Car-styling studios and pattern shops cut full-size models from foam, wood and resin board, and trim composite and light-alloy parts. They need a five-axis gantry CNC machining centre that reaches the top and flanks of a model in one set-up and runs through the night unattended. A machine-tool builder will sell it to them as a mid-priced product, so cost matters, but not before a clean surface.

The builder is a steel fabricator with its own machine shop. Its paint booth takes pieces up to 6 m long, and cut edges are dressed by hand.

The machine stands indoors on a plain shop floor that may be drilled for anchors but not dug out. It goes there by road and is erected on site. Dust is fine and constant. Nobody may reach a turning spindle. One fitter must be able to work at the top of the gantry behind rails to ISO 14122-3.

| Need | Target or limit |
|---|---|
| Volume | 12 a year |
| Travel: lengthwise, across, up | at least 4.5 x 3.6 x 1.8 m |
| Tool tilt; turn about the vertical | at least ±105°; 540° in all |
| Rapid speed, level; vertical | at least 50; 18 m/min |
| Clamping area | at least 4.2 x 3.5 m, T-slots 28 (DIN 650) |
| Work on the table | 2 t per m² |
| Tools | HSK-F63, up to 8 kg; at least 12 changed unattended |
| Spindle | at least 12 kW, 20,000 rpm |
| Side force held at the longest tool's tip | 400 N |
| Error of a finished surface | 0.2 mm |
| Fitter with tools | 1,500 N |
| Supply | 380 V three-phase, 45 kW; air at 6 bar |
| Floor bay, cabinets shut; clear height | 9.5 x 9.5 m; 8.5 m |
| Mass without work | at most 36 t |
| Largest piece on the road | 9 x 2.4 x 2.6 m |

## Design

**What has to move**

A full table carries 4.2 x 3.5 x 2 = 29 t. If the table moved, the drives would have to accelerate that, and 4.2 m of table plus 4.5 m of travel would leave 0.8 m of the bay for guards and bellows. So the work stands still and the gantry moves.

A portal on floor rails would need legs more than 2 m tall, which move with it and put a long lever between drive and bridge. I put the rails on two fixed walls instead, 2,690 mm above the floor. The bridge then sits on low carriages, 630 mm above the rail bed. The moving gantry comes to about 8 t, an estimate until it is weighed.

**Walls and plinth that travel in pieces**

Solid concrete walls of this size would weigh 0.74 x 2.34 x 7.4 x 2.4 = 31 t each, against 36 t for everything. The walls are hollow boxes of 10 mm S235 plate with ribs every 1,200 mm. Each is bolted to a sleeper by twelve M24 screws and placed by two dowels.

Front sill, sleepers and seven cross tubes are separate weldments, bolted together on site. Sleepers and tubes stand on 45 levelling wedges with M20 anchors. One wedge under the table carries about 1.2 x 1.5 x 2 t = 35 kN of work, against its 100 kN.

A solid steel table top, 150 mm thick, would weigh 4.0 x 4.8 x 0.15 x 7.85 = 23 t. Eight ribbed iron castings do the job, and 96 a year pay for a pattern.

**Flat seats on welded frames**

Welding bows long frames by millimetres. Guide and joint seats therefore start 6 mm too thick. They are roughed to 2 mm of stock, stress-relieved, then finish-milled and drilled. Master rails lie against milled shoulders. Mating frames are lined up at a trial erection, and their dowel holes reamed together. Weldments over 6 m are sprayed on the erection floor.

**Fast travel over 5 m**

A 63 mm ball screw (root 56 mm) spanning 5 m may turn at only 21.9 x 56 x 10⁷ / 5,000² = 490 rpm. With a 40 mm lead that is 20 m/min. Racks have no such limit. A 20-tooth pinion at 10 mm pitch moves 200 mm a turn, so 60 m/min takes 300 rpm, or 3,000 rpm at the motor through 10:1.

Each servo gives 28 x 10 x 0.92 / 0.0318 = 8.1 kN. The gantry has one on each wall and the saddle has one. An eccentric pushes each pinion into mesh.

At 1 m/s the gantry brings 0.5 x 8,000 x 1² = 4 kJ to the end stops. Two hydraulic buffers take 5 kJ, too little if a limit switch fails.

**A bridge that must not twist**

The ram hangs 840 mm behind the middle of the beam. Its 11.1 kN (estimated) twists the beam with 9.3 kNm, which an open section resists badly. The beam is a closed box, 700 mm deep and 1,270 mm high. Its two 10 mm webs alone have 2 x 10 x 1,170³ / 12 = 2.7 x 10⁹ mm⁴, and 20 kN at mid-span bends them 0.16 mm. Top and soffit plates reduce that. Eleven diaphragms keep the plates from giving way between supports as the saddle passes.

One Y rail lies on top and one on the rear face, about 0.9 m lower. That height turns the ram's overhang into some 7 kN on each row of blocks.

**A heavy ram that must not fall**

The ram is a 400 x 400 x 10 mm tube. Its rails travel with it, and the blocks stay in the saddle. At the bottom of the stroke the tip is 3,210 mm below the lowest block, and 400 N bends a tube of that length by 400 x 3,210³ / (3 x 210,000 x 3.96 x 10⁸) = 0.05 mm.

The rack drive's 8.1 kN could not hold 11.1 kN if the balance air failed. A 50 x 16 ball screw with a 48 Nm servo gives 48 x 0.9 x 2π / 0.016 = 17 kN. At 20 m/min it turns at 1,250 rpm; about 1,830 is allowed for its 2,270 mm span.

Two 100 mm cylinders at 6 bar carry 2 x 4.4 = 8.8 kN. With no air, the ram puts 11,100 x 0.016 / 2π = 28 Nm on the screw. A 120 Nm safety brake holds it, besides the brake in the motor.

**The head**

Both rotary axes use the same joint: frameless motor, 100:1 hollow strain-wave reducer, brake, and an angle encoder on the output. Each gives 4.8 x 100 x 0.65 = 312 Nm, under the reducer's 353 Nm. An 8 kg tool held level, its mass some 370 mm out, takes 29 Nm. The rest holds 283 / 0.6 = 470 N at the tip.

Milled from one block, the aluminium fork would start at 259 kg. A bridge and two arms start at about 147 kg. They are screwed together on a mandrel, reamed for dowels and kept as a set. The C joint sits inside the ram's foot.

The bought spindle gives 15 kW and 24,000 rpm. Two carousels of eight clips stand within reach at the rear, so the axes fetch their own tools.

**Dust, cables and people**

Roof-shaped bellows cover the X ways and fold into end boxes; angled ones cover Y. A central pump oils blocks, ball nut and racks. Cable chains serve X, Y and Z. The head's bundle hangs free for about 3 m inside the ram, so a full turn of C twists it gently.

Sliding front doors are locked by sprung bolts. Power draws them back only when a monitor finds the spindle at rest, and a knob inside lets a person out. The catwalk on the bridge has gates and a rail 1,315 mm above its floor. One 80 x 40 x 8 mm arm with 1,500 N at its end sees 1,170 Nm / 14.9 cm³ = 79 MPa.

**Erection and service**

Plinth, table and walls come first, then rails, carriages, beam, saddle, ram and head, and last cables, bellows, guards and cabinets. Lids open the carriages and the hood. Hatches in the ram reach the plugs, and the head's lines part at couplers.

**Check against the brief**

- Travel: met, 5.0 x 4.0 x 2.0 m, except low in the two rear corners. There the carousels leave 7,280 - 312 - 315 - 2,140 = 4,513 mm lengthwise, less with the fork turned, so they must move 0.1 m back. Tilt ±120° and turn 720°: met.
- Rapids: met by the drives' ratings, 60 and 20 m/min.
- Clamping area: met, 4.8 x 4.0 m, slots 28.
- Table load: met. A cross tube carries 23.5 kN/m over 1.5 m, so 6.6 kNm / 215 cm³ = 31 MPa of S235's 235.
- Tools: 16 places, but whether the clips hold 8 kg tools isn't shown and is to be tested.
- Spindle: met, 15 kW and 24,000 rpm. Side force: met by the joints, 470 N.
- Surface error: to be tested. X and Y are read at the motors, so 0.03 mm in the mesh and 0.03 mm in the reducer go unseen. Each kelvin also lengthens 5 m of rack by 0.06 mm, so compensation has to be worked out.
- Fitter: load met on the catwalk, 79 of 235 MPa. Its handrail misses ISO 14122-3: the two halves stand 135 mm apart, not 120 at most, so their bars must grow. A mobile stair must be brought to its gates. Supply: not shown. The motors add up to 37 kW; their losses, the chiller and the 24 V circuits must be added, and the spindle's maker asked if 6 bar opens the drawbar.
- Bay: met, 8.5 x 8.3 m with the rear panels moved back. Height: met, 7.66 m with the ram up.
- Mass: about 30 t by estimate, to be weighed.
- Road size: met; the longest piece is 8.0 m and the tallest 2.35 m.
- Keeping people from the spindle: walls and guards stand at least 2.4 m high, and doors and gates are interlocked; reach over and under the guards is to be tested. At the back the sum already fails: the A axis stops 0.56 m short of the rear panels, and a level tool reaches 0.60 m, so it can turn out over them. If a switch fails, the gantry runs 0.175 m further, to the end of its buffers' stroke, so these panels must stand 0.3 m further back and rise to 2.7 m, from where ISO 13857 asks for no more distance; the gaps this opens beside the walls and at the floor must be closed.
- Price, and the shop hours for 12 a year: not costed.
- Dust and unattended nights: open. The Z rails and screw lie bare, and nothing finds a broken tool; bellows and a tool setter must be added.

These weak spots stay open, and the first three have to be put to the buyer:

- With the tool level, the A axis stays at least 591 mm above the table, so low flanks need a tilted tool or a riser. Work cut on all sides with a level tool shrinks to 3.8 x 2.8 m.
- The doors open 1.9 m of a 5.2 m front. Wider work comes in by crane.
- The rotary axes have no clamps, so alloy gets light cuts only.
- With the motors' rotors counted, the gantry may bring 4.9 kJ to buffers rated for 5. The limit switches must have cut the drives by then, since at their peak of 14 kN these could add 2 x 14 x 0.075 = 2.1 kJ. A switch can fail, so each stop must carry two such buffers side by side, which makes 4 x 2.5 = 10 kJ at either end against 4.9 + 2.1 = 7; whether stop blocks and carriages bear their harder push has to be worked out. The saddle's single buffers need the same sum.
- The cabinet latches have flat cams, which don't pull the leaves onto their gaskets; ramped ones must replace them.

**Where the gantry and its tool can still run too far**

The model that follows still has one X buffer to a stop and the old rear panels. Both hold up its release.

design.py (build123d, millimetres) builds the pieces and their assembly, and ends with product, the parts list, where each made piece names the folder of its shop programs. Part 1 of 7:

FILE: design.py
"""Five-axis high-rail gantry machining centre. Machine X runs along y, machine Y along x."""
import math
from collections import defaultdict

from build123d import *


UP, DOWN, FRONT, BACK, OUT, IN = (0, 0, 1), (0, 0, -1), (0, -1, 0), (0, 1, 0), (1, 0, 0), (-1, 0, 0)
SIDES = (1, -1)
ON_TOP, BELOW = (Align.CENTER, Align.CENTER, Align.MIN), (Align.CENTER, Align.CENTER, Align.MAX)


def row(count, pitch, middle=0):
    return [middle + (k - (count - 1) / 2) * pitch for k in range(count)]


def both(*values):
    return [s * v for v in values for s in SIDES]


def grid(xs, ys):
    return [(x, y) for x in xs for y in ys]


def ring(count, diameter, start=0):
    angles = [math.radians(start + 360 * k / count) for k in range(count)]
    return [(diameter / 2 * math.cos(a), diameter / 2 * math.sin(a)) for a in angles]


# Threads and stock
PITCH = {3: 0.5, 4: 0.7, 5: 0.8, 6: 1, 8: 1.25, 10: 1.5, 12: 1.75, 16: 2, 20: 2.5, 24: 3}
CLEAR = {3: 3.4, 4: 4.5, 5: 5.5, 6: 6.6, 8: 9, 10: 11, 12: 13.5, 16: 17.5, 20: 22, 24: 26}  # ISO 273 medium
HEADS = {"ISO4762": {3: (5.5, 3), 4: (7, 4), 5: (8.5, 5), 6: (10, 6), 8: (13, 8), 10: (16, 10), 12: (18, 12), 16: (24, 16)},
         "ISO7380": {5: (9.5, 2.75), 6: (10.5, 3.3), 8: (14, 4.4)}, "ISO4017": {20: (30, 12.5), 24: (36, 15)}, "ISO4032": {5: (8, 4.7), 6: (10, 5.2), 20: (30, 18)}}
SKIN, SHEET, BRACKET, TREAD, STRIP, WEB, PLATE, SLAB = 2, 3, 4, 5, 6, 8, 10, 20
GRIND = 1  # half of it comes off each face of a fitting pad
SEAT_STOCK, FINISH_STOCK = 6, 2  # on a weldment's seats for guides and joints: as welded, and once they are roughed and the weldment goes to be stress-relieved
SHIM_T = PLATE - GRIND
PAD_T, SEAT_T, BED_T, LEDGE_T = [stock - SEAT_STOCK for stock in (25, 30, 35, 55)]
SHRINK, TIGHT, PLAY = 0.04, 0.02, 0.05  # on the diameter: shrink fits, bearing seats and clamping hubs, pilots
REAM_STOCK = 0.3  # on the diameter
CAP_SINK = 20  # counterbore for M12 cap screws, DIN 974
EDGE_BREAK = 0.3  # dressed by hand onto every laser- and flame-cut edge, and drawn on the pieces with the longest open edges only

X_RANGE, Y_RANGE, Z_RANGE = (-2500, 2500), (-2000, 2000), (-1900, 100)
C_SWING, A_SWING, A_POSE, DOOR_STROKE = 360, 120, 48, 950
TRIP, X_OVERTRAVEL, Y_OVERTRAVEL = 5, 100, 60  # from the soft limit to the limit switch, and to the buffers

# Profile rails to ISO 12090, sizes 45 and 25
RAIL45 = dict(w=45, h=38, hole=14, head=20, sink=17, pitch=105)
RAIL25 = dict(w=23, h=22, hole=7, head=11, sink=9, pitch=60)
BLOCK45 = dict(w=120, body=86, h=60, gap=9.5, steel=97, length=140, holes=grid(both(40), both(50)), thread=12, deep=18)
BLOCK25 = dict(w=48, body=47, h=40, gap=5.5, steel=58, length=84, holes=grid(both(17.5), both(17.5)), thread=6, deep=10)
GUIDE_H = BLOCK45["h"]
X_RAIL_L, Y_RAIL_L, Z_RAIL_L, DOOR_RAIL_L = 7245, 5040, 3255, 2200  # over 4 m a rail comes as two matched lengths
SHOULDER_W, SHOULDER_H, SHOULDER_L = PAD_T, 8, 100  # milled datum edges, against which rails, blocks and housings are screwed down
RAIL_DATUM, BLOCK_DATUM = (RAIL45["w"] + SHOULDER_W) / 2, (BLOCK45["w"] + SHOULDER_W) / 2


def rail_holes(length, size=RAIL45, middle=0):
    return row(round(length / size["pitch"]), size["pitch"], middle)


# Rack drives of X and Y: circular pitch 10, 200 mm a pinion turn
TOOTH_PITCH, PINION_TEETH, PRESSURE_ANGLE, BACKLASH, FEED_RATIO = 10, 20, 20, 0.03, 10
MODULE = TOOTH_PITCH / math.pi
PINION_R, PINION_W, PINION_L = MODULE * PINION_TEETH / 2, 30, 48
RACK = dict(h=29, back=26, screw=15, sink=9, pitch=125)  # its butted lengths are drawn as one
X_RACK_L, Y_RACK_L, RACK_DOWELS = 5400, 4320, row(4, 9 * RACK["pitch"])
MOUNT_D, MOUNT_T, MOUNT_CUP, MOUNT_DEPTH, MOUNT_FLOOR = 250, 16, 150, 32, 15
MOUNT_HOLES = ring(4, 220)
CAM_D, CAM_THROW, BRUSH_D, BRUSH_AWAY, BRUSH_HEAD = 40, 2, 16, 150, 20  # the eccentric that sets the mesh, and the brush that oils it
REDUCER_D, REDUCER_L, REDUCER_PILOT, REDUCER_SHAFT, REDUCER_REACH = 120, 190, 80, 32, 65
REDUCER_HOLES = ring(4, 100, 45)
SERVO_W, SERVO_L, SERVO_FLANGE, SERVO_PILOT, SERVO_SHAFT, SERVO_REACH = 180, 270, 18, 114.3, 35, 79  # 180 frame
SERVO_HOLES = ring(4, 200, 45)
SERVO_PLUG = (0, -125, 200)
SERVO_ROTOR = [(SERVO_SHAFT + TIGHT, -SERVO_REACH, 30), (100, 30, 200)]
Z_SERVO_L, Z_SERVO_SHAFT, Z_SERVO_REACH = 310, 42, 113  # the same frame with a longer stack
Z_SERVO_ROTOR = [(Z_SERVO_SHAFT + TIGHT, -Z_SERVO_REACH, 30), (100, 30, 240)]
REDUCER_OUTPUT, SUN_D, SUN_Z, HUB_D = [(REDUCER_SHAFT + SHRINK, -REDUCER_REACH, 25), (76, 25, 70)], 20, 45, 60
KEY_W, KEY_H, KEY_L, KEY_SEAT, KEY_Z = 10, 8, 32, 5, -44  # DIN 6885 A
STOP_W, STOP_L, STOP_H, STOP_SCREWS, STOP_DOWELS = 150, 60, 40, grid(both(55), [0]), grid(both(20), [10])
BUFFER_D, BUFFER_L, BUFFER_STROKE, BUFFER_Z, BUFFER_FLANGE, BUFFER_SCREWS = 45, 246, 75, 24, 16, both(32)
STRIKER_L, STRIKER_T = 120, 40
DOG_L, DOG_W, DOG_H, DOG_SCREW = 180, 25, 20, 70
SENSOR_D, SENSOR_L, SENSOR_PLUG, SENSOR_GAP, SENSOR_NUT = 18, 80, 20, 8, 4


def tripping(stroke):
    """The travels that bring a dog's middle to the switch, which it covers from just past the soft limit to the end of the buffer's stroke."""
    return [end + math.copysign(DOG_L / 2 + TRIP, end) for end in stroke]


# Plinth and table: sill, sleepers, cross tubes and outriggers travel as pieces of their own and are bolted together on site
WALL_X, PLINTH_H, SILL_W, SILL_FRONT, SILL_BACK, SILL_R, SKIRT_T, SKIRT_L = 2990, 320, 7500, -130, 800, 250, 6, 6800
SILL_D, SILL_Y = SILL_BACK - SILL_FRONT, (SILL_BACK + SILL_FRONT) / 2
SLEEPER_W, PLINTH_BACK = 780, 7750
SLEEPER_L, SLEEPER_Y = PLINTH_BACK - SILL_BACK, (PLINTH_BACK + SILL_BACK) / 2
CROSS_W, CROSS_H, CROSS_TOP, CONDUIT_D, FLANGE_W = 100, 200, 300, 60, 200
CROSS_Z, SOLE_Z, SLEEPER_IN, SLEEPER_OUT = CROSS_TOP - CROSS_H / 2, CROSS_TOP - CROSS_H, WALL_X - SLEEPER_W / 2, WALL_X + SLEEPER_W / 2
FLANGE_BOLTS, SILL_BOLTS, SILL_FLANGE_W = grid(both(75), both(60)), grid(both(440), both(60)), 960
WEDGE_W, WEDGE_L, WEDGE_H, ANCHOR_D = 115, 250, SOLE_Z - SLAB, 20  # levelling wedges, each on an anchor bolt
SLEEPER_ANCHOR, TUBE_ANCHOR, TUBE_FEET, FOOT_W = 450, 90, row(3, 1500), 120
TABLE_Y, SECTION_W, SECTION_L, SECTION_GAP, TABLE_H = 4500, 1000, 2400, 4, 150
TABLE_SKIN, TABLE_RIB, SLOT_RIB_W, SLOT_RIB_H, TABLE_BAY, TABLE_SINK = 22, 18, 74, 56, 600, 18
SLOT_PITCH, SLOT_W, SLOT_UNDER, SLOT_UNDER_H, SLOT_DEPTH = 250, 28, 46, 20, 48  # DIN 650, size 28
SLOTS = row(4, SLOT_PITCH)
SECTIONS = grid(row(4, SECTION_W), row(2, SECTION_L, TABLE_Y))
TABLE_BOLTS = grid(both(SLOT_PITCH), both(TABLE_BAY))
TABLE_DRAINS, DRAIN_D, DRAIN_SINK, TABLE_SINK_D = grid(both(300), both(1.5 * TABLE_BAY)), 7, 8, 26
BEARERS, TABLE_EDGES, LAST_TUBE = row(4, 2 * TABLE_BAY, TABLE_Y), row(2, 2 * SECTION_L, TABLE_Y), 7580
CROSS_TUBES, TABLE_Z = sorted([*BEARERS, *TABLE_EDGES, LAST_TUBE]), CROSS_TOP + PAD_T
PAN_L, PAN_W, PAN_H, AISLE_W = TABLE_EDGES[0] - SILL_BACK, SLEEPER_IN / 4, 40, SLEEPER_IN - 2 * SECTION_W  # the aisles are swept into pans that lift out
SILL_LEDGE_W = 40
BEARER_L, BEARER_W, CAR_Y = 3900, 60, 4150
CONDUITS = (CROSS_TUBES[0], BEARERS[-1])  # the cross tubes that cables run through

# Walls
MID, WALL_W, WALL_L, BED_L, BED_Z = 4000, 740, 7400, 8000, 2690
WALL_IN, WALL_OUT, WALL_FRONT = WALL_X - WALL_W / 2, WALL_X + WALL_W / 2, MID - WALL_L / 2
BAY, WALL_BOLT, WALL_DOWEL = 1200, 270, (320, 40)
BAYS, WALL_RIBS = row(6, BAY), row(5, BAY)
WALL_DOWELS = [(WALL_DOWEL[0], y + WALL_DOWEL[1]) for y in (BAYS[0], BAYS[-1])]
WALL_Z = PLINTH_H + BED_T + PAD_T
WALL_H = BED_Z - BED_T - WALL_Z
X_RAIL_X, X_STOP_X, X_SENSOR = 230, -110, (130, 380)  # from the middle of the rail bed
X_DOGS = [X_SENSOR[1] + y for y in tripping(X_RANGE)]
DOOR_CABLE_PORT = (700, 2560)
STATION_SCREWS, STATION_GLAND, STATION_Z, INNER_STATIONS, OUTER_STATION, PENDANT_Z = both(38), 14, 1300, (1300, 5500), 430, 1000  # emergency stops
ROOF = [(330, 0), (330, 225), (60, 320), (-60, 320), (-330, 225), (-330, 0)]  # end boxes
X_FRAME = [(322, 0), (322, 219), (59, 312), (-59, 312), (-322, 219), (-322, 0)]  # bellows frames
X_FRAME_SCREWS = grid(both(308), (40, 200)) + [(0, 298)]
END_BOX_L, BULKHEAD_Y = (BED_L - WALL_L) / 2, 3870  # the bellows folds away into the end box, up to its bulkhead
END_FLOOR_L, END_BOX_SCREWS = BED_L / 2 - SHEET - BULKHEAD_Y - WEB, grid(both(250), both(35))
END_FLOOR_Y = BULKHEAD_Y + WEB + END_FLOOR_L / 2
FRAME_RIM, PLEAT_DEPTH, CLOTH_T, PLEATS = 30, 30, 1, 40

# End carriages, from the middle of the rail bed
CARRIAGE_L, CARRIAGE_IN, CARRIAGE_OUT, CARRIAGE_GAP = 1900, -WALL_W / 2, 530, 6
CARRIAGE_W, CARRIAGE_X = CARRIAGE_OUT - CARRIAGE_IN, (CARRIAGE_OUT + CARRIAGE_IN) / 2
BEAM_Z = 3320
BASE_TOP, CARRIAGE_H = GUIDE_H + SEAT_T, BEAM_Z - 2 * SEAT_T - BED_Z
X_BLOCKS, X_DRIVE_Y = grid(both(X_RAIL_X), both(830)), 600
X_STOP_Y = CARRIAGE_L / 2 + X_RANGE[1] + X_OVERTRAVEL + BUFFER_L + STOP_L / 2
X_BELLOWS_L = BULKHEAD_Y - CARRIAGE_L / 2
SEAT_IN, SEAT_FRONT, SEAT_BACK = -640, -730, 300
SEAT_Y = (SEAT_BACK + SEAT_FRONT) / 2
BEAM_BOLTS = grid((-560, -430, -100, 180), (SEAT_FRONT + 40, SEAT_BACK - 45))
BEAM_DOWELS = [(40, SEAT_FRONT + 40), (40, SEAT_BACK - 45)]
KNEE_H, KNEE_FOOT, KNEES = 205, 120, (-640, -250, 140)
LID_X, LID_SCREWS = (CARRIAGE_IN + PLATE / 2, CARRIAGE_OUT - PLATE / 2), {"front": (-900, -780), "rear": (360, 890)}
RISER_X, RISER_Y = 355, -220  # where the cables climb

# Bridge beam; heights from its foot
BEAM_L, BEAM_H, APRON_Y, BEAM_FRONT, BEAM_BACK = 6480, 1270, 3350, 3450, 4150
BEAM_W, BEAM_Y, BEAM_TOP = BEAM_BACK - BEAM_FRONT, (BEAM_BACK + BEAM_FRONT) / 2, BEAM_Z + BEAM_H
ARCH = [(WALL_X + SEAT_IN, 25), (1080, 90), (-1080, 90), (-WALL_X - SEAT_IN, 25)]
LEDGE_Z, POCKET_W, POCKET_H, POCKET_Z, POCKET_PITCH, POCKET_MID = 650, 435, 230, 475, 526, 1642
POCKETS, DIVIDERS = both(*row(6, POCKET_PITCH, POCKET_MID)), row(5, POCKET_PITCH, POCKET_MID)
TRAY_GUSSETS = both(210, 770, 1330, 1630, 2200, 2750, 3100)
LOW_HOLES, LOW_HOLE_Z = ((1580, 80), (1945, 100), (2310, 120)), 180
DIAPHRAGM_Z = 100
Y_PAD_L, Y_PAD_W, Y_PAD_Y, Y_RAIL_Y, Y_RAIL_Z = 5650, 320, 3950, 4060, 3700  # stepped rails
Y_DRIVE_Y, Y_STOP_Y, Y_SENSOR = 3860, 3900, (200, 3965)
Y_DOGS = [Y_SENSOR[0] + x for x in tripping(Y_RANGE)]
PAD_Z = BEAM_TOP + SEAT_T
Y_FRAME = [(4330, 3590), (4330, 4735), (3760, 4735)]  # bellows frames
Y_FRAME_SCREWS = [(4316, 3650), (4316, 4200), (4316, 4680), (4150, 4721), (3800, 4721)]
END_COVER_W, END_COVER_D, END_COVER_H, END_COVER_Y = 560, 190, BEAM_H - 2 * SHEET, 3780
END_COVER_SCREWS = grid(both(END_COVER_W / 2 + 22), row(3, 500))
TRAY_L, TRAY_W, TRAY_Y, TRAY_LOW, TRAY_HIGH, TRAY_STEP = 6420, 270, 3465, 92, 158, 635
TRAY_SCREWS, TRAY_WINDOW = grid(row(10, 640), [3530]), (-3060, 3520)
GUARD_SWITCH, GUARD_SWITCH_SCREWS = (3160, 3385), both(30)

# Catwalk, each half, to ISO 14122-3: the lip is the toe board, and it is entered from a mobile stair by a self-closing, interlocked gate at either end
DECK_Z, DECK_FRONT, DECK_L, DECK_X, DECK_LIP = 3580, 2550, 3330, 1705, 100
DECK_W = APRON_Y - 5 - DECK_FRONT
ARM_W, ARM_H, ARM_L, ARMS, DECK_ROWS = 80, 40, 780, [90, *DIVIDERS, 3190], (2950, 3250)
ARM_Y, DECK_SCREWS = APRON_Y - ARM_L / 2, grid(ARMS, DECK_ROWS)
GUARD, GUARD_TOP, GUARD_RAILS, POST_PITCH, GUARD_Y = 35, 4895, (4042, 4456), 540, DECK_FRONT + 40
POSTS, GUARD_ROWS = row(7, POST_PITCH), (GUARD_Y + 40, GUARD_Y + 110)
GUARD_SCREWS = grid(ARMS, GUARD_ROWS)  # through the deck into the arms
GUARD_L, GUARD_POST_L = 6 * POST_PITCH + GUARD, GUARD_TOP - GUARD - DECK_Z - PLATE
HINGE_STAND, HINGE_REACH, HINGE_R, HINGE_L, HINGE_PIN, HINGE_SWING = 18, 12, 7, 80, 8, 90  # weld-on hinges of gates and cabinet leaves
GATE_POST, GATE_TUBE, GATE_W, GATE_H, GATE_Z = (DECK_X + POSTS[-1], GUARD_Y + 2 * GUARD), 30, 648, 1080, DECK_Z + 20
GATE_X, GATE_EDGE, GATE_HINGES = GATE_POST[0] - GUARD / 2 - HINGE_STAND, GATE_POST[1] + HINGE_REACH + GATE_W, (200, 980)
GATE_STOP_Z, GATE_STOP_T, GATE_STOP_W, GATE_STATION_Z = 3920, 40, 35, 4790

# Saddle and ram
RAM_Y, RAM_W, RAM_Z, RAM_TOP = 4640, 400, 3450 + SEAT_T, 7552
RAM_L, RAM_MID = RAM_TOP - RAM_Z, (RAM_TOP + RAM_Z) / 2
RAM_RIBS, RIB_PLUGS, PLUG_WELD = row(7, 420, 5110), both(60, 155), 14  # ribs behind the rails, plug-welded through the side walls
CORE_CUTTER, HAND_HOLE = 90, [(0, 0), *grid(both(35), both(35))]  # the tube is too long for the mill, so a hand hole is five cuts of an annular cutter
RAM_HATCH_W, RAM_HATCH_SCREWS, PLUG_HATCH_Z, COUPLER_HATCH_Z = 200, grid(both(80), both(80)), 3590, 6650
COUPLER_D, COUPLER_L, COUPLER_STAND, COUPLER_SCREWS, FORK_COUPLER = 60, 120, 80, grid([-42], both(28)), (110, 225)
SADDLE_W, SADDLE_Z, SADDLE_TOP, SADDLE_FRONT, SADDLE_REAR = 840, 3590, 4890, 3720, 4870
SADDLE_Y = BEAM_BACK + SEAT_T + GUIDE_H + BED_T  # inner face of the back plate
ARM_TOP = PAD_Z + GUIDE_H + SEAT_T
Y_BLOCKS, Y_REAR_BLOCKS, Z_BLOCKS, Z_RAIL_Z = row(3, 301), both(301), row(3, 545, 4215), 3490 + Z_RAIL_L / 2
Y_STOP_X = SADDLE_W / 2 + PLATE + Y_RANGE[1] + Y_OVERTRAVEL + BUFFER_L + STOP_L / 2
Y_BELLOWS_L = (BEAM_L - SADDLE_W) / 2 - PLATE
CHEEK_IN = RAM_W / 2 + PAD_T + GUIDE_H + SHIM_T
CHEEK_X, CHEEK_OUT = CHEEK_IN + SEAT_T / 2, CHEEK_IN + SEAT_T
Z_SENSOR = (RAM_Y + 130, 4000)
Z_DOGS = [Z_SENSOR[1] - z for z in tripping(Z_RANGE)]
CYLINDER_X, CYLINDER_Z, CYLINDER_L, CYLINDER_W, STEADY_Z = 430, 3870, 2220, 114, 4560
CYLINDER_HOLES = grid(both(44.5), both(44.5))  # ISO 15552, bore 100
CYLINDER_BORE, ROD_D, ROD_L, FLOATING_L = 100, 25, 2330, 80
SCREW_Y, SCREW_D, SCREW_LEAD, SCREW_LOW, SCREW_HIGH, JOURNAL_D, JOURNAL_L = 4325, 50, 16, 4480, 6750, 40, 65
SCREW_STAND = RAM_Y - RAM_W / 2 - BED_T - SCREW_Y  # from the screw's axis to its pads
NUT_Z, NUT_D, NUT_FLANGE, NUT_PLATE_T, NUT_LEDGE_X, NUT_LEDGE_L = 4730, 75, 16, 50, 140, 130
NUT_HOLES = [hole for angle in both(15, 45) for hole in ring(2, 93, angle)]  # DIN 69051-5, drilling pattern 2
NUT_PLATE, NUT_PLATE_SCREWS, NUT_PLATE_DOWELS = (350, 115), grid(both(NUT_LEDGE_X), (-20, 40)), grid(both(NUT_LEDGE_X), [10])
THRUST_D, THRUST_W, HOUSING_W, HOUSING_H, HOUSING_NOSE, HOUSING_SCREW, HOUSING_GRIP = 90, 40, 170, 100, 58, 65, 103
HOUSING_BORE, HOUSING_ROWS, BEARING_CAP_T, BEARING_CAP_HOLES = 74, (25, 75), 12, ring(4, 104, 45)
BRAKE_Z, BRAKE_L, BRAKE_REACH, SHELF_T, COUPLING_Z, COUPLING_L = 7000, 200, 95, 40, 6900, 90
CAP_TOP, CAP_H, CAP_SKIRT_H, RAM_PORT_Z, RAM_PORT_D = 7560, 160, 400, 6900, 80
CAP_SCREWS, CAP_SKIRT_SCREWS = both(120), grid(both(150), both(160))
CAP_SCREW_Z, CAP_SKIRT_Z = CAP_TOP - CAP_H + 40, CAP_TOP - CAP_H - CAP_SKIRT_H / 2
HOOD_W, HOOD_FRONT, HOOD_BACK, HOOD_TOP = 820, 3320, 4200, 5200
HOOD_L, HOOD_Y, HOOD_H = HOOD_BACK - HOOD_FRONT, (HOOD_BACK + HOOD_FRONT) / 2, HOOD_TOP - SADDLE_TOP
HOOD_FLOOR_SCREWS, HOOD_SCREWS, HOOD_SCREW_Z = (3790, 4130), both(250), 25
HOSE_PORT_X, HOSE_PORT_D = 360, 30
HOOD_LID_W, HOOD_LID_SCREWS = 350, [p for p in grid(row(3, 162), row(3, 162)) if any(p)]  # over the Y drive
WING_Y, WING_Z, WING_W, WING_H, TERMINAL_BOX_L, OILER_L = 3980, 4810, 200, 136, 600, 500
WING_SCREWS = grid(both(70), both(40))
BOARD_L, BOARD_W, BOARD_T, STANDOFF_L, BOARD_HOLES = 120, 70, 1.6, 10, grid(both(55), both(30))
SWITCH_TERMINALS, TERMINAL_Y = row(3, 30), 25

# Cable chains: width, thickness, bend radius, fixed run, moving run, link pitch
X_CHAIN = dict(w=130, h=80, r=205, fixed=1350, moving=1650, link=90)
Y_CHAIN = dict(w=130, h=80, r=205, fixed=1100, moving=1100, link=90)
Z_CHAIN = dict(w=100, h=60, r=200, fixed=1870, moving=70, link=70)
CHAIN_SIDE, TONGUE_L, TONGUE_T, TONGUE_SCREWS = 8, 60, 6, both(36)
X_CHAIN_X, X_CHAIN_Y, X_CHAIN_Z, TROUGH_L, TROUGH_Y = 3440, 4300, 2220, 3050, 5675
TROUGH_SCREWS, TROUGH_SCREW_Z, HANGER_SCREWS = row(4, 900), 2310, grid(both(40), [150])
TROUGH_Z, X_HANGER_Z = X_CHAIN_Z - X_CHAIN["h"] / 2 - SHEET, X_CHAIN_Z + 2 * X_CHAIN["r"] - X_CHAIN["h"] / 2 - BED_Z
Y_CHAIN_X, Y_CHAIN_Y, Y_CHAIN_Z = 575, 3405, BEAM_TOP + SHEET + Y_CHAIN["h"] / 2
Y_CHAIN_TOP = Y_CHAIN_Z + 2 * Y_CHAIN["r"]
Z_CHAIN_X, Z_CHAIN_Y, Z_CHAIN_Z = 260, 3960, 5400
Z_HANGER_Y, Z_HANGER_SCREWS = Z_CHAIN_Y + 2 * Z_CHAIN["r"] - Z_CHAIN["h"] / 2, (-160, -100)
Z_HANGER_Z = Z_CHAIN_Z + Z_CHAIN["fixed"] - Z_CHAIN["moving"] - TONGUE_L / 2

# Head
PIVOT_Z, HEAD_W, FORK_GAP, HEAD_PLATE_Z, HEAD_PLATE_T, HEAD_SINK = 2960, 356, 230, 3420, 30, 13
HEAD_PLATE_SCREWS, HEAD_PLATE_DOWELS = grid(both(165), both(125)) + grid(both(125), both(165)), grid(both(165), [0])
FORK_TOP, FORK_BRIDGE_H, FORK_ARM_T, FORK_FLOOR, FORK_WALL = 448, 120, 100, 40, 20  # depths
FORK_SCREWS, FORK_DOWELS = grid(both(135), (352, 408)), grid(both(135), [380])
FORK_DOWEL_D, FORK_DOWEL_DEPTH = 10, 22  # H7, reamed through arm and bridge at once
FORK_POCKET, FORK_PORT, FORK_PORT_Z = (200, 180, 97), (110, 56), 370
FORK_LID_SCREWS = grid(both(115), both(60))
COVER_H, COVER_RIM, COVER_WALL, COVER_TAPER = 95, 12, 6, 20
COVER_SCREWS = grid(both(168), (0, 215, 430)) + [(0, 438), (0, -168)]
HUB_CAP_D, HUB_CAP_SCREWS = 130, ring(3, 100, 90)
SPINDLE_W, SPINDLE_NOSE_D, SPINDLE_TAIL, NOSE_FACE, GAUGE_LINE, TOOL_TIP = 180, 220, 230, 235, 265, 600
SPINDLE_FOOT, SPINDLE_SCREWS, SPINDLE_DOWELS = 20, grid(both(104), row(3, 50)), grid(both(104), [25])
SPINDLE_DOWEL_D, DOWEL_SLOT_L, DOWEL_SLOT_DEPTH = 8, 10, 11  # one dowel places the spindle; the other, in a slot, only clocks it
SWIVEL_D, SWIVEL_T, PILOT_DEPTH, TRUNNION_HOLES = 270, 20, 3, ring(6, 145)
HOLDER_L, HOLDER_COLLAR, HOLDER_NOSE, CUTTER_D, CUTTER_GRIP, FLUTE_L = 260, 100, (36, 18), 12, 35, 30  # the tool first bends at 520 Hz; the spindle reaches 400
BLOW_PORTS, BLOW_BALL, BLOW_LINKS, BLOW_LINK, BLOW_NOZZLE_L = grid([0], both(85)), 14, 6, 14, 28
BLOW_AIM = Pos(0, 0, BLOW_BALL) * Rot(math.degrees(math.atan2(BLOW_PORTS[0][1], TOOL_TIP - NOSE_FACE - BLOW_BALL)), 0, 0)
SPINDLE_SHAFT = [(80, -GAUGE_LINE, -120), (96, -120, 90)]
HSK_TAPER, GROOVE_D, GROOVE_Z, GROOVE_W = (19, 17.75, 25), 55, -21, 8  # HSK-F63, DIN 69893-6

# Rotary joint of C and A; z from the reducer's seat toward its output
WAVE_RATIO, WAVE_D, WAVE_FLANGE, WAVE_BODY, WAVE_DEPTH, WAVE_FACE, WAVE_OUTPUT, WAVE_BORE = 100, 195, 16, 160, 44, 32, 134, 52
WAVE_INPUT_D, WAVE_INPUT_Z = 70, -52
WAVE_IN = [(WAVE_INPUT_D - PLAY, WAVE_INPUT_Z, -32), (112, -32, -10), (WAVE_INPUT_D, -10, 22)]
WAVE_OUT = [(144, 8, 20), (WAVE_OUTPUT - PLAY, 20, WAVE_FACE)]
WAVE_HOLES, WAVE_OUTPUT_HOLES, WAVE_INPUT_HOLES = ring(18, 180), ring(12, 100), ring(6, 61)
JOINT_PILOT, JOINT_FLANGE_D, JOINT_FLANGE_Z, JOINT_FLANGE_T, JOINT_D = 200, 240, -13, 14, 176
JOINT_HOLES, SHIELD_HOLES, JOINT_BRAKE_HOLES = ring(8, 220, 22.5), ring(6, 162), ring(3, 122, 60)
STATOR_D, STATOR_Z, STATOR_L, ROTOR_BORE, MAGNET_D = 130, -64, 20, 84, 96
SHIELD_Z, SHIELD_T, TAIL_BEARING_Z, TAIL_D, JOINT_BRAKE_L, ENCODER_Z, JOINT_END = -95, 15, -106, 78, 22, -144, -156
FLANGE_BACK, SHIELD_BACK = JOINT_FLANGE_Z - JOINT_FLANGE_T, SHIELD_Z - SHIELD_T
ENCODER_BORE, ENCODER_W = 76, 8
DISC_SEAT, TAIL_SEAT, SUPPORT_SEAT, SEAL_RACE = TAIL_D + SHRINK, 80 + TIGHT, 100 + TIGHT, 110  # ground
BRAKE_BACK, BRAKE_DISC, BRAKE_GAP = SHIELD_BACK - JOINT_BRAKE_L, (108, SHIELD_BACK - 10, SHIELD_BACK - 3), 0.15
SPLINES, SPLINE_ROOT, SPLINE_TIP, SPLINE_W = 12, 85, 89, 10
SCALE_D, SCALE_FLANGE, SCALE_L, SCALE_HOLES, SCALE_HUB = 122, 4, 30, ring(4, 133, 45), [(60, 5, 12), (80, 12, 22), (60, 22, 32)]  # angle encoders on the outputs
LINER_FLANGE, LINER_HOLES, LINER_BUSH, CAP_FLOOR, TRUNNION_BORE = 5, ring(4, 65), 55, 6, 44
READER_HOLES, READER_T, CAP_D, LINER_D, LINER_WALL, CABLE_BORE = grid([58], both(12)), 13, 146, 50, 1.5, 76
POWER_SOCKET_Z, SIGNAL_SOCKET_Z, SOCKET_L = -54, -140, 24
TRUNNION_FACE, SUPPORT_Z = WAVE_FACE + SWIVEL_T, -13  # the spindle's side, and the support bearing's shoulder
C_SEAT_Z, A_SEAT = HEAD_PLATE_Z + HEAD_PLATE_T + JOINT_FLANGE_Z, FORK_GAP / 2 + FORK_FLOOR + JOINT_FLANGE_Z

# Front guard and doors
FRONT_Z, FRONT_TOP, FRONT_LAP, FRONT_SCREWS = 410, 2430, 60, (520, 1420, 2320)
FRONT_H, FRONT_MID, FRONT_W = FRONT_TOP - SHEET - FRONT_Z, (FRONT_TOP - SHEET + FRONT_Z) / 2, WALL_W + 2 * SHEET
HATCH_X, HATCH_W, HATCH_H, HATCHES, HATCH_SCREWS = 110, 480, 360, (505, 955, 1400, 2010), grid(both(220), both(150))
JAMB_W, HEADER_D, HEADER_H, HEADER_Z, POST_W, JAMB_OUT = 120, 100, 140, 2520, 50, WALL_IN - SHEET
PANEL_IN, PANEL_OUT, PANEL_Z, PANEL_D, PANEL_SCREWS = 1530, JAMB_OUT - JAMB_W, 380, 50, row(3, 900)
JAMB_X, POST_X = JAMB_OUT - JAMB_W / 2, PANEL_IN - POST_W / 2
PANEL_MID, JAMB_MID, POST_MID = (PANEL_Z + HEADER_Z) / 2, (FRONT_Z + HEADER_Z) / 2, (PLINTH_H + WEB + HEADER_Z) / 2
SPLICE_SCREWS, POST_FOOT_SCREWS = grid(both(30), both(60)), grid(both(40), [130])
DOOR_W, DOOR_H, DOOR_D, DOOR_FRONT, DOOR_GAP = 1528, 2236, 70, -95, 14  # soft edges close the finger gap of ISO 13854
EDGE_W, EDGE_D = DOOR_GAP - 1, 40
DOOR_X, DOOR_Z, TRACK_Y, TRACK_L = DOOR_GAP + DOOR_W / 2, PANEL_Z + DOOR_H / 2, -56, 4780
DOOR_BLOCKS, DOOR_STOP_L, DOOR_STOP_W, DOOR_BUFFER_L, DOOR_STOP_SCREW, DOOR_RAIL_X = (130, 1300), 58, 40, 30, 19, 1190
DOOR_BUFFERS = (DOOR_STOP_L + DOOR_BUFFER_L / 2, DOOR_BLOCKS[1] + BLOCK25["length"] / 2 + DOOR_STROKE + DOOR_BUFFER_L / 2)
DOOR_STOPS = (DOOR_STOP_L / 2, DOOR_BUFFERS[1] + (DOOR_BUFFER_L + DOOR_STOP_L) / 2)
TRACK_SCREWS = [x + dx for x in DOOR_STOPS for dx in both(DOOR_STOP_SCREW)]
DOOR_TUBE, DOOR_STILE_L, DOOR_STOP_H, DOOR_FOOT_T, SHOE, SHOE_H, SHOE_GROOVE = 40, 1300, 25, 6, (70, 52), 25, 18
WINDOW_W, WINDOW_H, WINDOW_R, WINDOW_X, WINDOW_Z, PANE_T, PANE_LAP, PANE_HOLE = 710, 1120, 120, 520, 1732, 6, 40, 9
PANE_SCREWS = grid(both(WINDOW_W / 2 + 20), row(3, 440)) + grid([0], both(WINDOW_H / 2 + 20))
DOOR_RIBS, DOOR_STILES = [700] + row(2, DOOR_STILE_L + DOOR_TUBE, WINDOW_Z), (960, 1480)
HANDLE_X, HANDLE_Z, HANDLE_SPAN, HANDLE_D, HANDLE_REACH, HANDLE_R = 70, 1672, 870, 30, 105, 45
SHOE_X, SHOE_Z, SHOE_SCREWS, FIN_Y = 110, 2480, grid([0], both(18)), 25
LOCK_Z, LOCK_L, LOCK_W, LOCK_H, LOCK_SCREWS, BOLT_D, BOLT_STAND, BOLT_THROW = 1620, 200, 48, 60, both(115), 16, 35, 30
BOLT_X, KEEPER_T, KEEPER_SCREWS, GRIP_SCREWS = POST_X - POST_W / 2 - BOLT_STAND, 30, both(25), both(100)
REAR_Y, REAR_H, REAR_W = MID + WALL_L / 2, 2100, WALL_IN / 2
REAR_Z = PLINTH_H + 10 + REAR_H / 2
REAR_TUBE, REAR_RAILS, REAR_BOLTS, REAR_SCREWS = 80, both(930), row(2, 80, WALL_IN + 90), row(3, 500)

# Tool carousels: the end of each arm, and the carousel's axis, which lies within the Y stroke
MAGAZINE = {1: dict(end=1660, x=1945), -1: dict(end=1830, x=1990)}
MAGAZINE_Y, MAGAZINE_Z, MAGAZINE_W, MAGAZINE_H, MAGAZINE_WALL = 7280, 2470, 120, 200, 5
MAGAZINE_SCREWS = grid(both(100), (-60, 40, 140))
DISC_D, TOOL_CIRCLE, TOOL_PLACES, HUB_L = 470, 560, 8, 40
INDEXER_HOLES, HUB_HOLES, GRIPPER_HOLES = ring(4, 76, 45), ring(4, 32), grid(both(15), [-65])
INDEXER_L, INDEXER_OUTPUT, GRIPPER_MOUTH = 200, [(50, -10, 18), (64, 18, 60)], [(26.9, 0), (26.9, 9), (32, 25)]
INDEXER_PLUG, MAGAZINE_HOLES, MAGAZINE_HOLE_D = (42, MAGAZINE_H / 2 - MAGAZINE_WALL), (-195, 145), 80  # the outer hand hole is beside the plug
TOOL_POCKETS = [Rot(0, 0, 360 * k / TOOL_PLACES) * Pos(0, TOOL_CIRCLE / 2) for k in range(TOOL_PLACES)]
GRIPPER_SCREWS = [tuple((place * Pos(x, y)).position)[:2] for place in TOOL_POCKETS for x, y in GRIPPER_HOLES]

# Cabinets and console
OUTRIGGER_W, OUTRIGGER_H, CABINET_L, CABINET_D, CABINET_X = 120, 40, 1490, 600, 4220
TAB_H, TAB_SCREWS = CROSS_Z + 30, both(35)
CABINETS = {"Low": dict(y=2950, h=1616), "Tall": dict(y=4450, h=2110)}
CABINET_FEET, ROOF_PORT, ENTRY_D = grid(both(600), both(220)), (500, 130), 160
CABINET_Z, FACE_RIM, MAIN_SWITCH, MAIN_SWITCH_AT, MAIN_SWITCH_BUSH = OUTRIGGER_H + STRIP, 40, (200, 280, 150), (-120, 1500), 50
ENTRY_Z, MAIN_SWITCH_SCREWS = CROSS_Z - CABINET_Z, both(MAIN_SWITCH[1] / 2 + 12)
LEAF_W, LEAF_D, LEAF_X, LEAF_FAN, LEAF_EARTH, LEAF_VENT = 696, 22, 365, 250, (270, 330), (600, 380, 300)
LEAF_OUT, GASKET_W, GASKET_T, LATCH_X, LATCH_D, LATCH_REACH, LATCH_SQUARE = HINGE_STAND + HINGE_R, 15, 27, -295, 22, 45, 7
EXHAUST_W, EXHAUST_Z = 380, 770  # the chiller blows out through the cabinet's back
UNIT_X, UNIT_W, UNIT_H, UNIT_SCREWS = 320, 420, 1000, grid(both(200), both(240))  # chiller and air receiver
DRIVE_PLACES, DRIVE_Z, GEAR_Z, CHASSIS_D, CHASSIS_Z = row(8, 110, 230), 500, -100, 35, 1150
SWITCHGEAR = {"Main breaker": ((-560, GEAR_Z), 140, 220, 110), "Line filter": ((-380, GEAR_Z), 120, 280, 140), "Safety relay": ((65, GEAR_Z), 135, 140, 115),
              "Power supply": ((220, GEAR_Z), 115, 215, 60), "Controller": ((460, GEAR_Z), 260, 280, 120), "Braking resistor": ((-640, DRIVE_Z), 70, 340, 120),
              "Earth bar": ((-380, -500), 80, 300, 40), "Branch breakers": ((-200, -500), 160, 140, 80), "Service breakers": ((-560, -500), 110, 140, 80),
              "Drive breakers": ((150, -500), 440, 140, 80), "Fuse module": ((470, -500), 90, 140, 115), "Standstill monitor": ((600, -500), 70, 140, 115),
              "Spindle resistor": ((645, GEAR_Z), 70, 340, 120)}  # place, width, height, depth
SERVO_DRIVE, INVERTER, CONTACTOR, INVERTER_X, CONTACTORS = (100, 340, 220), (260, 420, 240), (90, 150, 130), -450, (-200, -80)
DEVICES = ([("Servo drive", x, DRIVE_Z, SERVO_DRIVE) for x in DRIVE_PLACES] + [("Spindle inverter", INVERTER_X, DRIVE_Z - 40, INVERTER)]
           + [("Contactor", x, GEAR_Z, CONTACTOR) for x in CONTACTORS] + [(name, *place, size) for name, (place, *size) in SWITCHGEAR.items()])
DEVICE_SCREWS = [(x, z + dz) for name, x, z, size in DEVICES for dz in both(size[1] / 2 + 12)]
CONSOLE_IN, CONSOLE_W, CONSOLE_L, CONSOLE_Y, CONSOLE_KNEE, CONSOLE_ANGLE, CONSOLE_SLOPE = 3395, 590, 800, 1600, 820, 60, 1080
CONSOLE_TOP = (CONSOLE_W - CONSOLE_SLOPE * math.cos(math.radians(CONSOLE_ANGLE)), CONSOLE_KNEE + CONSOLE_SLOPE * math.sin(math.radians(CONSOLE_ANGLE)))
CONSOLE = [(0, 0), (CONSOLE_W, 0), (CONSOLE_W, CONSOLE_KNEE), CONSOLE_TOP, (0, CONSOLE_TOP[1])]
DESK = Pos((CONSOLE_W + CONSOLE_TOP[0]) / 2, 0, (CONSOLE_KNEE + CONSOLE_TOP[1]) / 2) * Rot(0, CONSOLE_ANGLE, 0) * Rot(0, 0, 90)
CONSOLE_FEET, CONSOLE_FANS, FAN_D, FAN_RIM, FAN_SCREWS = grid((260, 420), both(200)), grid([365], (350, 790)), 160, 7, ring(4, 190, 45)
PANEL_SIZE, OPERATOR_SCREWS, STOP_BUTTON = (520, 640), grid(both(245), both(305)), (330, -250)
CABINET_REACH, CONSOLE_REACH = [x - SLEEPER_OUT - PLATE for x in (CABINET_X + CABINET_D / 2, CONSOLE_IN + CONSOLE_W)]
OUTRIGGERS = {1: sorted({CONSOLE_Y + y for x, y in CONSOLE_FEET}), -1: sorted({size["y"] + x for size in CABINETS.values() for x, y in CABINET_FEET})}

# Services: valve blocks, rubber edges of the cable ways, and the earth screws
VALVE_BLOCK, DISTRIBUTOR_AT, MANIFOLD_AT, VALVES_AT = (50, 80, 50), (-310, SEAT_Y), (0, 3560), {"Drawbar valve": (32, -200), "Blast valve": (-32, -200)}
VALVE_SCREWS, OIL_PORT, OIL_WAYS = both(VALVE_BLOCK[1] / 2 + 12), 49, grid(both(150), [Y_RAIL_Y])
ROOF_WAY, TRAY_WAY, HOOD_SIDE_WAY, HOOD_TOP_WAY, WALL_PORT_D = (140, 70, 15), (120, 110, 10), (124, 60, 8), (84, 50, 8), 40
WALL_PORTS = [(MAGAZINE_Y, MAGAZINE_Z + MAGAZINE_H / 2), DOOR_CABLE_PORT]
WALL_EARTH, CARRIAGE_EARTH, SADDLE_EARTH, RAM_EARTH, CABINET_EARTH = (6200, 450), (320, -400), (170, 3760), (RAM_Y - 130, RAM_PORT_Z + 140), (70, -100)
# Each line's diameter and its place in the cable chains, across and up; the cables leave the tall cabinet by a hole of their own in a seal
TRUNK_CABLES = {"spindle": (18, 0, 0), "right X motor": (16, 36, 0), "left X motor": (16, 48, -16), "Y motor": (16, 18, 0), "Z motor": (16, -18, 0), "Z brake": (6, 27, 15),
                "C motor": (9, 17.5, 15), "C signals": (7, -17, 15), "C angle": (5, -21.5, 20), "A motor": (9, -5.5, -15), "A signals": (7, -16.5, -15), "A angle": (5, -22, -20),
                "right X switch": (6, 36, 15), "left X switch": (6, -36, 15), "switch board": (8, -27, 14), "oiler": (6, -38, -15), "catwalk": (8, 49, 0),
                "right earth": (6, -45, 15), "left earth": (6, 47, 23), "saddle earth": (6, 46, 15), "ram earth": (6, 33, -15)}
TRUNK_HOSES = {"balance air": (20, -37, 0), "water out": (12, 6.5, 16), "water back": (12, -6.5, 16), "drawbar air": (8, 5.5, -15), "sealing air": (6, 15, -15),
               "blast air": (8, 24, -15), "oil": (4, -27, -15), "oil across": (4, -47, -15)}
ENTRY_CABLES = list(zip([10] * 4 + [6] * 8 + [5] * 4 + [4], grid(row(6, 16), row(3, 16))))


# ---------------------------------------------------------------- features that many pieces share

def at(x, y, z, up=UP, along=None):
    """A place whose z axis points along up."""
    return Location(Plane((x, y, z), x_dir=along or (BACK if up[0] else OUT), z_dir=up))


def outline(*points, mode=Mode.ADD):
    area = sum(a[0] * b[1] - a[1] * b[0] for a, b in zip(points, points[1:] + points[:1]))
    Polygon(*(points if area > 0 else points[::-1]), align=None, mode=mode)


def span(x0, x1, y0, y1, mode=Mode.ADD):
    with Locations(((x0 + x1) / 2, (y0 + y1) / 2)):
        Rectangle(abs(x1 - x0), abs(y1 - y0), mode=mode)


def holes(points, d):
    with Locations(*points):
        Circle(d / 2, mode=Mode.SUBTRACT)


def windows(points, w, h, r):
    with Locations(*points):
        RectangleRounded(w, h, r, mode=Mode.SUBTRACT)


def drilled(points, up, d, depth):
    """Holes into the face that looks along up."""
    with Locations(*[at(*p, up) for p in points]):
        Cylinder(d / 2, depth, align=BELOW, mode=Mode.SUBTRACT)


def tapped(points, up, d, depth):
    """Blind threads, with three pitches of core hole below them."""
    drilled(points, up, d, depth)
    drilled(points, up, round(d - PITCH[d], 1), depth + 3 * PITCH[d])


def reamed(points, up, d, depth):
    """Blind dowel holes, with the point of the 118 degree drill below them."""
    drilled(points, up, d, depth)
    with Locations(*[at(*p, up) * Pos(0, 0, -depth) for p in points]):
        Cone(0, (d - REAM_STOCK) / 2, 0.3 * (d - REAM_STOCK), align=BELOW, mode=Mode.SUBTRACT)


def level(points, z):
    return [(x, y, z) for x, y in points]


def shifted(points, by):
    """An open line of straights, moved to its left."""
    ways = [(Vector(b) - Vector(a)).normalized() for a, b in zip(points, points[1:])]
    lefts = [Vector(-w.Y, w.X) for w in ways]
    moved = [Vector(p) + (a + b) * (by / (1 + a.dot(b))) for p, a, b in zip(points, lefts[:1] + lefts, lefts + lefts[-1:])]
    return [(p.X, p.Y) for p in moved]


def folded(points, t, radius=None, plane=Plane.XY):
    """The section of a bent sheet: one face runs through points, and the metal lies to their left."""
    radius, other = radius or 1.5 * t, shifted(points, t)
    with BuildSketch(plane) as shape:
        outline(*points, *other[::-1])
        for a, b, c, twin in zip(points, points[1:], points[2:], other[1:]):
            turns_left = (Vector(b) - Vector(a)).cross(Vector(c) - Vector(b)).Z > 0
            for corner, outside in ((b, turns_left), (twin, not turns_left)):
                fillet(shape.vertices().sort_by_distance((*corner, 0))[0], radius + t * outside)
    return shape.sketch


def channel(w, depth):
    return [(w / 2, -depth), (w / 2, 0), (-w / 2, 0), (-w / 2, -depth)]


def trough(w, depth):
    return [(-w / 2, depth), (-w / 2, 0), (w / 2, 0), (w / 2, depth)]

def pan(w, h, depth, t):
    """A sheet whose outer face lies on z = 0, with four flanges toward -z and relieved corners."""
    extrude(folded(channel(w, depth), t, plane=Plane.XZ), h / 2 - 3 * t, both=True)
    extrude(folded(channel(h, depth), t, plane=Plane.YZ), w / 2 - 3 * t, both=True)


def break_edges(sheet, t, edge):
    """Chamfers the outline and the windows of a sheet on both its faces. With no edge it stays square, as the blank is cut."""
    if edge:
        cut = sheet.faces().filter_by(lambda face: 2 * face.area < t * sum(e.length for e in face.edges()))
        skin = set((sheet.faces() - cut).edges())
        chamfer([e for e in cut.edges() if e in skin and not e.is_closed], edge)


def box_tube(w, h, wall, length):
    """Cold-formed hollow section to EN 10219, along z."""
    with BuildSketch() as shape:
        RectangleRounded(w, h, 2 * wall)
        RectangleRounded(w - 2 * wall, h - 2 * wall, wall, mode=Mode.SUBTRACT)
    extrude(shape.sketch, length / 2, both=True)


def turned(outside, inside=(), edge=0.5):
    """A body of revolution about z from steps (diameter, from, to) that rise along z; its corners have lead-in chamfers."""
    bore = inside or [(0, outside[0][1], outside[-1][2])]
    points = [(d / 2, z) for d, *ends in outside for z in ends] + [(d / 2, z) for d, *ends in bore for z in ends][::-1]
    corners = [b for a, b, c in zip(points[-1:] + points, points, points[1:] + points[:1])
               if b[0] and (Vector(b) - Vector(a)).cross(Vector(c) - Vector(b)).Z > 0 and min(math.dist(a, b), math.dist(b, c)) > 1.9 * edge]
    with BuildSketch(Plane.XZ) as shape:
        outline(*points)
        if edge:
            chamfer([shape.vertices().sort_by_distance((*c, 0))[0] for c in corners], edge)
    revolve(shape.sketch, Axis.Z)


def slab(w, h, z0, z1, corner=0, x=0, y=0, mode=Mode.ADD):
    with BuildSketch(Plane.XY.offset(z0)) as shape:
        with Locations((x, y)):
            RectangleRounded(w, h, corner) if corner else Rectangle(w, h)
    extrude(shape.sketch, z1 - z0, mode=mode)


def key_seat(d, z):
    """The seat of a parallel key, on the +y side of a shaft."""
    with BuildSketch(Plane.XZ.offset(-d / 2)) as seat:
        with Locations((0, z)):
            SlotOverall(KEY_L, KEY_W, rotation=90)
    extrude(seat.sketch, KEY_SEAT, both=True, mode=Mode.SUBTRACT)


def keyway(d, z0, z1):
    reach = d / 2 + KEY_H - KEY_SEAT + 0.3
    slab(KEY_W, reach, z0, z1, y=reach / 2, mode=Mode.SUBTRACT)


def plain_plate(w, h, t, points=(), d=0):
    with BuildPart() as plate:
        with BuildSketch():
            Rectangle(w, h)
            if points:
                holes(points, d)
        extrude(amount=t / 2, both=True)
    return plate.part


def plain_tube(w, h, wall, length):
    with BuildPart() as tube:
        box_tube(w, h, wall, length)
    return tube.part


def plain_ring(outer, bore, z0, z1, edge=0.5):
    with BuildPart() as part:
        turned([(outer, z0, z1)], [(bore, z0, z1)], edge)
    return part.part


# ---------------------------------------------------------------- plinth and table

def make_sill_top(edge=EDGE_BREAK):
    with BuildPart() as top:
        with BuildSketch():
            RectangleRounded(SILL_W, SILL_D, SILL_R)
            holes([(post + x, y - SILL_Y) for post in both(POST_X) for x, y in POST_FOOT_SCREWS], 8)
        extrude(amount=PLATE / 2, both=True)
        break_edges(top, PLATE, edge)
    return top.part


def make_sill_skirt():
    return plain_plate(SKIRT_L, PLINTH_H - PLATE, SKIRT_T)


def make_sill_end():
    with BuildPart() as end:
        extrude(folded(channel(SILL_D, (SILL_W - SKIRT_L) / 2), SKIRT_T, SILL_R - SKIRT_T), (PLINTH_H - PLATE) / 2, both=True)
    return end.part


def make_sill_rib():
    return plain_plate(SILL_D - 2 * SKIRT_T, PLINTH_H - PLATE, PLATE, grid(both(220), [0]), 160)


def make_sill_ledge():
    return plain_plate(2 * SLEEPER_IN - FLANGE_W, SILL_LEDGE_W, PLATE)


def make_sill_flange():
    return plain_plate(SILL_FLANGE_W, CROSS_H, SLAB, SILL_BOLTS, 12)


def make_sleeper_flange():
    return plain_plate(SILL_FLANGE_W, CROSS_H, SLAB, SILL_BOLTS, CLEAR[12])


def make_sleeper(edge=EDGE_BREAK):
    def on_web(side, points):
        return [(side * SLEEPER_W / 2, CROSS_Z + z - PLINTH_H, SLEEPER_Y + SLAB - y) for y, z in points]

    with BuildPart() as sleeper:
        extrude(folded(channel(SLEEPER_W, PLINTH_H - SOLE_Z), PLATE), SLEEPER_L / 2 - SLAB, both=True)
        break_edges(sleeper, PLATE, edge)
        drilled(on_web(1, grid(CONDUITS, [0])), OUT, CONDUIT_D, SLEEPER_W)
        drilled(on_web(1, [(CONSOLE_Y, 0)]), OUT, CONDUIT_D, PLATE)
        drilled(on_web(1, [(y + u, v) for y in CROSS_TUBES for u, v in FLANGE_BOLTS]), OUT, 12, SLEEPER_W)
        for side in SIDES:
            drilled(on_web(side, [(y + u, 0) for y in OUTRIGGERS[side] for u in TAB_SCREWS]), (side, 0, 0), 10, PLATE)
    return sleeper.part


def make_sleeper_rib():
    with BuildPart() as rib:
        with BuildSketch() as shape:
            span(PLATE - SLEEPER_W / 2, SLEEPER_W / 2 - PLATE, 0, PLINTH_H - SOLE_Z - PLATE)
            chamfer(shape.vertices().group_by(Axis.Y)[-1], 20)
        extrude(amount=PLATE / 2, both=True)
    return rib.part


def make_sleeper_foot():
    return plain_plate(2 * SLEEPER_ANCHOR + FOOT_W, FOOT_W, SLAB, grid(both(SLEEPER_ANCHOR), [0]), CLEAR[ANCHOR_D])


def make_wall_pad():
    with BuildPart() as pad:
        with BuildSketch():
            Rectangle(700, 150)
            holes(grid(both(WALL_BOLT), [0]), 24)
            holes([WALL_DOWEL], 16)
        extrude(amount=BED_T / 2, both=True)
    return pad.part


def make_cross_tube():
    return plain_tube(CROSS_W, CROSS_H, WEB, 2 * (SLEEPER_IN - SLAB))


def make_tube_flange():
    with BuildPart() as flange:
        with BuildSketch():
            Rectangle(FLANGE_W, CROSS_H)
            holes(FLANGE_BOLTS, CLEAR[12])
            holes([(0, 0)], CONDUIT_D + 10)
        extrude(amount=SLAB / 2, both=True)
    return flange.part


def make_tube_foot():
    with BuildPart() as foot:
        with BuildSketch():
            span(-FOOT_W / 2, FOOT_W / 2, -CROSS_W / 2 - 20, TUBE_ANCHOR + 40)
            holes([(0, TUBE_ANCHOR)], CLEAR[ANCHOR_D])
        extrude(amount=SLAB / 2, both=True)
    return foot.part


def make_table_bearer():
    return plain_plate(BEARER_L, BEARER_W, PAD_T, grid(row(8, 2 * SLOT_PITCH), [0]), 16)


def make_chip_floor():
    with BuildPart() as aisle:
        extrude(folded(trough(AISLE_W - SECTION_GAP, PAN_H), TREAD), SECTION_L - SECTION_GAP / 2, both=True)
    return aisle.part


def make_front_chip_floor():  # the same pans lie behind the table
    with BuildPart() as tray:
        extrude(folded(trough(PAN_W - SECTION_GAP, PAN_H), BRACKET), (PAN_L - SECTION_GAP) / 2, both=True)
    return tray.part


def table_casting(stock=0):
    """The ribbed iron plate, with stock for milling on its top and under its ribs."""
    with BuildPart() as casting:
        with BuildSketch(Plane.XY.offset(TABLE_H + stock)):
            RectangleRounded(SECTION_W - SECTION_GAP, SECTION_L - SECTION_GAP, 12)
        extrude(amount=-TABLE_H - 2 * stock, taper=1)
        for depth, beside_slots in ((TABLE_H - SLOT_RIB_H, False), (TABLE_H - TABLE_SKIN, True)):
            with BuildSketch(Plane.XY.offset(-stock)):
                with Locations(*grid(SLOTS, row(4, TABLE_BAY))):
                    Rectangle(SLOT_PITCH - TABLE_RIB, TABLE_BAY - TABLE_RIB)
                Rectangle(SECTION_W - 2.5 * TABLE_RIB, SECTION_L - 2.5 * TABLE_RIB, mode=Mode.INTERSECT)
                with Locations(*TABLE_BOLTS):
                    Rectangle(40, 40, mode=Mode.SUBTRACT)
                if beside_slots:
                    with Locations(*grid(SLOTS, [0])):
                        Rectangle(SLOT_RIB_W, SECTION_L, mode=Mode.SUBTRACT)
            extrude(amount=depth + stock, taper=1.5, mode=Mode.SUBTRACT)
    return casting.part


def make_table_section():
    with BuildPart() as table:
        add(table_casting())
        with BuildSketch(Plane.XZ):
            for x in SLOTS:
                span(x - SLOT_W / 2, x + SLOT_W / 2, TABLE_H - SLOT_DEPTH, TABLE_H)
                span(x - SLOT_UNDER / 2, x + SLOT_UNDER / 2, TABLE_H - SLOT_DEPTH, TABLE_H - SLOT_DEPTH + SLOT_UNDER_H)
        extrude(amount=SECTION_L / 2, both=True, mode=Mode.SUBTRACT)
        with Locations(*level(TABLE_BOLTS, TABLE_H)):
            CounterBoreHole(CLEAR[16] / 2, TABLE_SINK_D / 2, TABLE_SINK)
        with Locations(*level(TABLE_DRAINS, TABLE_H)):
            CounterBoreHole(DRAIN_D / 2, TABLE_SINK_D / 2, DRAIN_SINK)
    return table.part


# ---------------------------------------------------------------- walls

def wall_side(outer, edge=0):
    def on_wall(points):
        return [(y - MID, z - WALL_Z) for y, z in points]

    with BuildPart() as side:
        with BuildSketch():
            span(-WALL_L / 2, WALL_L / 2, 0, WALL_H)
            holes(on_wall(grid([WALL_FRONT + FRONT_LAP - 20], FRONT_SCREWS)), 8)
            stations = [OUTER_STATION] if outer else INNER_STATIONS
            holes(on_wall(grid(stations, [STATION_Z])), STATION_GLAND + 1)
            holes(on_wall(grid(stations, [STATION_Z + z for z in STATION_SCREWS])), 5)
            if outer:
                windows(grid(BAYS, [950]), 700, 1400, 200)
                holes(on_wall([(TROUGH_Y + y, TROUGH_SCREW_Z) for y in TROUGH_SCREWS]), 8)
                holes(on_wall([WALL_EARTH]), 8)
            else:
                holes(on_wall([(MAGAZINE_Y + y, MAGAZINE_Z + z) for y, z in MAGAZINE_SCREWS]), 10)
                holes(on_wall([(REAR_Y - PANEL_D / 2, REAR_Z + z) for z in PANEL_SCREWS]), 6)
                holes(on_wall(WALL_PORTS), WALL_PORT_D)
        extrude(amount=PLATE / 2, both=True)
        break_edges(side, PLATE, edge)
    return side.part


def make_wall_inner_plate():
    return wall_side(outer=False)


def make_wall_outer_plate(edge=EDGE_BREAK):
    return wall_side(outer=True, edge=edge)


def make_wall_foot():
    with BuildPart() as foot:
        with BuildSketch():
            Rectangle(WALL_W, WALL_L)
            windows(grid([0], BAYS), 400, 850, 100)
            holes(grid(both(WALL_BOLT), BAYS), CLEAR[24])
            holes(WALL_DOWELS, 16)
        extrude(amount=PAD_T / 2, both=True)
    return foot.part


def make_wall_rib():
    with BuildPart() as rib:
        with BuildSketch() as shape:
            Rectangle(WALL_W - 2 * PLATE, WALL_H)
            chamfer(shape.vertices(), 20)
            windows(grid([0], row(3, 720)), 440, 520, 120)
        extrude(amount=PLATE / 2, both=True)
    return rib.part


def make_wall_end():
    return plain_plate(WALL_W - 2 * PLATE, WALL_H, PLATE, [(x - WALL_X, REAR_Z + z - WALL_Z - WALL_H / 2) for x, z in grid(REAR_BOLTS, REAR_RAILS)], 10)


def make_rail_bed(edge=EDGE_BREAK):
    with BuildPart() as bed:
        with BuildSketch():
            Rectangle(WALL_W, WALL_L)
            Rectangle(2 * ROOF[0][0], BED_L)
            holes(grid(both(X_RAIL_X), rail_holes(X_RAIL_L)), 12)
            holes(grid([PINION_R + RACK["screw"]], rail_holes(X_RACK_L, RACK, X_DRIVE_Y)), 8)
            holes([(PINION_R + RACK["screw"], X_DRIVE_Y + y) for y in RACK_DOWELS], 10)
            for points, d in ((STOP_SCREWS, 20), (STOP_DOWELS, 16)):
                holes([(X_STOP_X + x, end * (X_STOP_Y + y)) for end in SIDES for x, y in points], d)
            holes([(X_SENSOR[0], y + dy) for y in X_DOGS for dy in both(DOG_SCREW)], 6)
            holes([(x, end + y) for end in both(END_FLOOR_Y) for x, y in END_BOX_SCREWS], CLEAR[8])
        extrude(amount=BED_T / 2, both=True)
        break_edges(bed, BED_T, edge)
    return bed.part


def shoulder(length):
    """Bright flat bar along z. It is stitch-welded onto a land that is cut to size as the seat is roughed; its edge is finished with the seat."""
    return plain_plate(SHOULDER_W, SHOULDER_H, length)


def make_x_shoulder():
    return shoulder(X_RAIL_L / 3)


def make_y_shoulder():
    return shoulder(Y_RAIL_L)


def make_z_shoulder():
    return shoulder(Z_RAIL_L)


def make_block_shoulder():
    return shoulder(SHOULDER_L)


def make_stop_block():
    with BuildPart() as block:
        Box(STOP_W, STOP_L, STOP_H, align=ON_TOP)
        drilled(level(STOP_SCREWS, STOP_H), UP, CLEAR[20], STOP_H)
        drilled(level(STOP_DOWELS, STOP_H), UP, 16, STOP_H)
        tapped([(x, -STOP_L / 2, BUFFER_Z) for x in BUFFER_SCREWS], FRONT, 8, 16)
    return block.part


def make_striker():  # backs the end plate where it meets the buffer
    with BuildPart() as striker:
        with BuildSketch():
            outline((0, CARRIAGE_GAP), (30, CARRIAGE_GAP), (STRIKER_L, GUIDE_H - 20), (STRIKER_L, GUIDE_H), (0, GUIDE_H))
        extrude(amount=STRIKER_T / 2, both=True)
    return striker.part
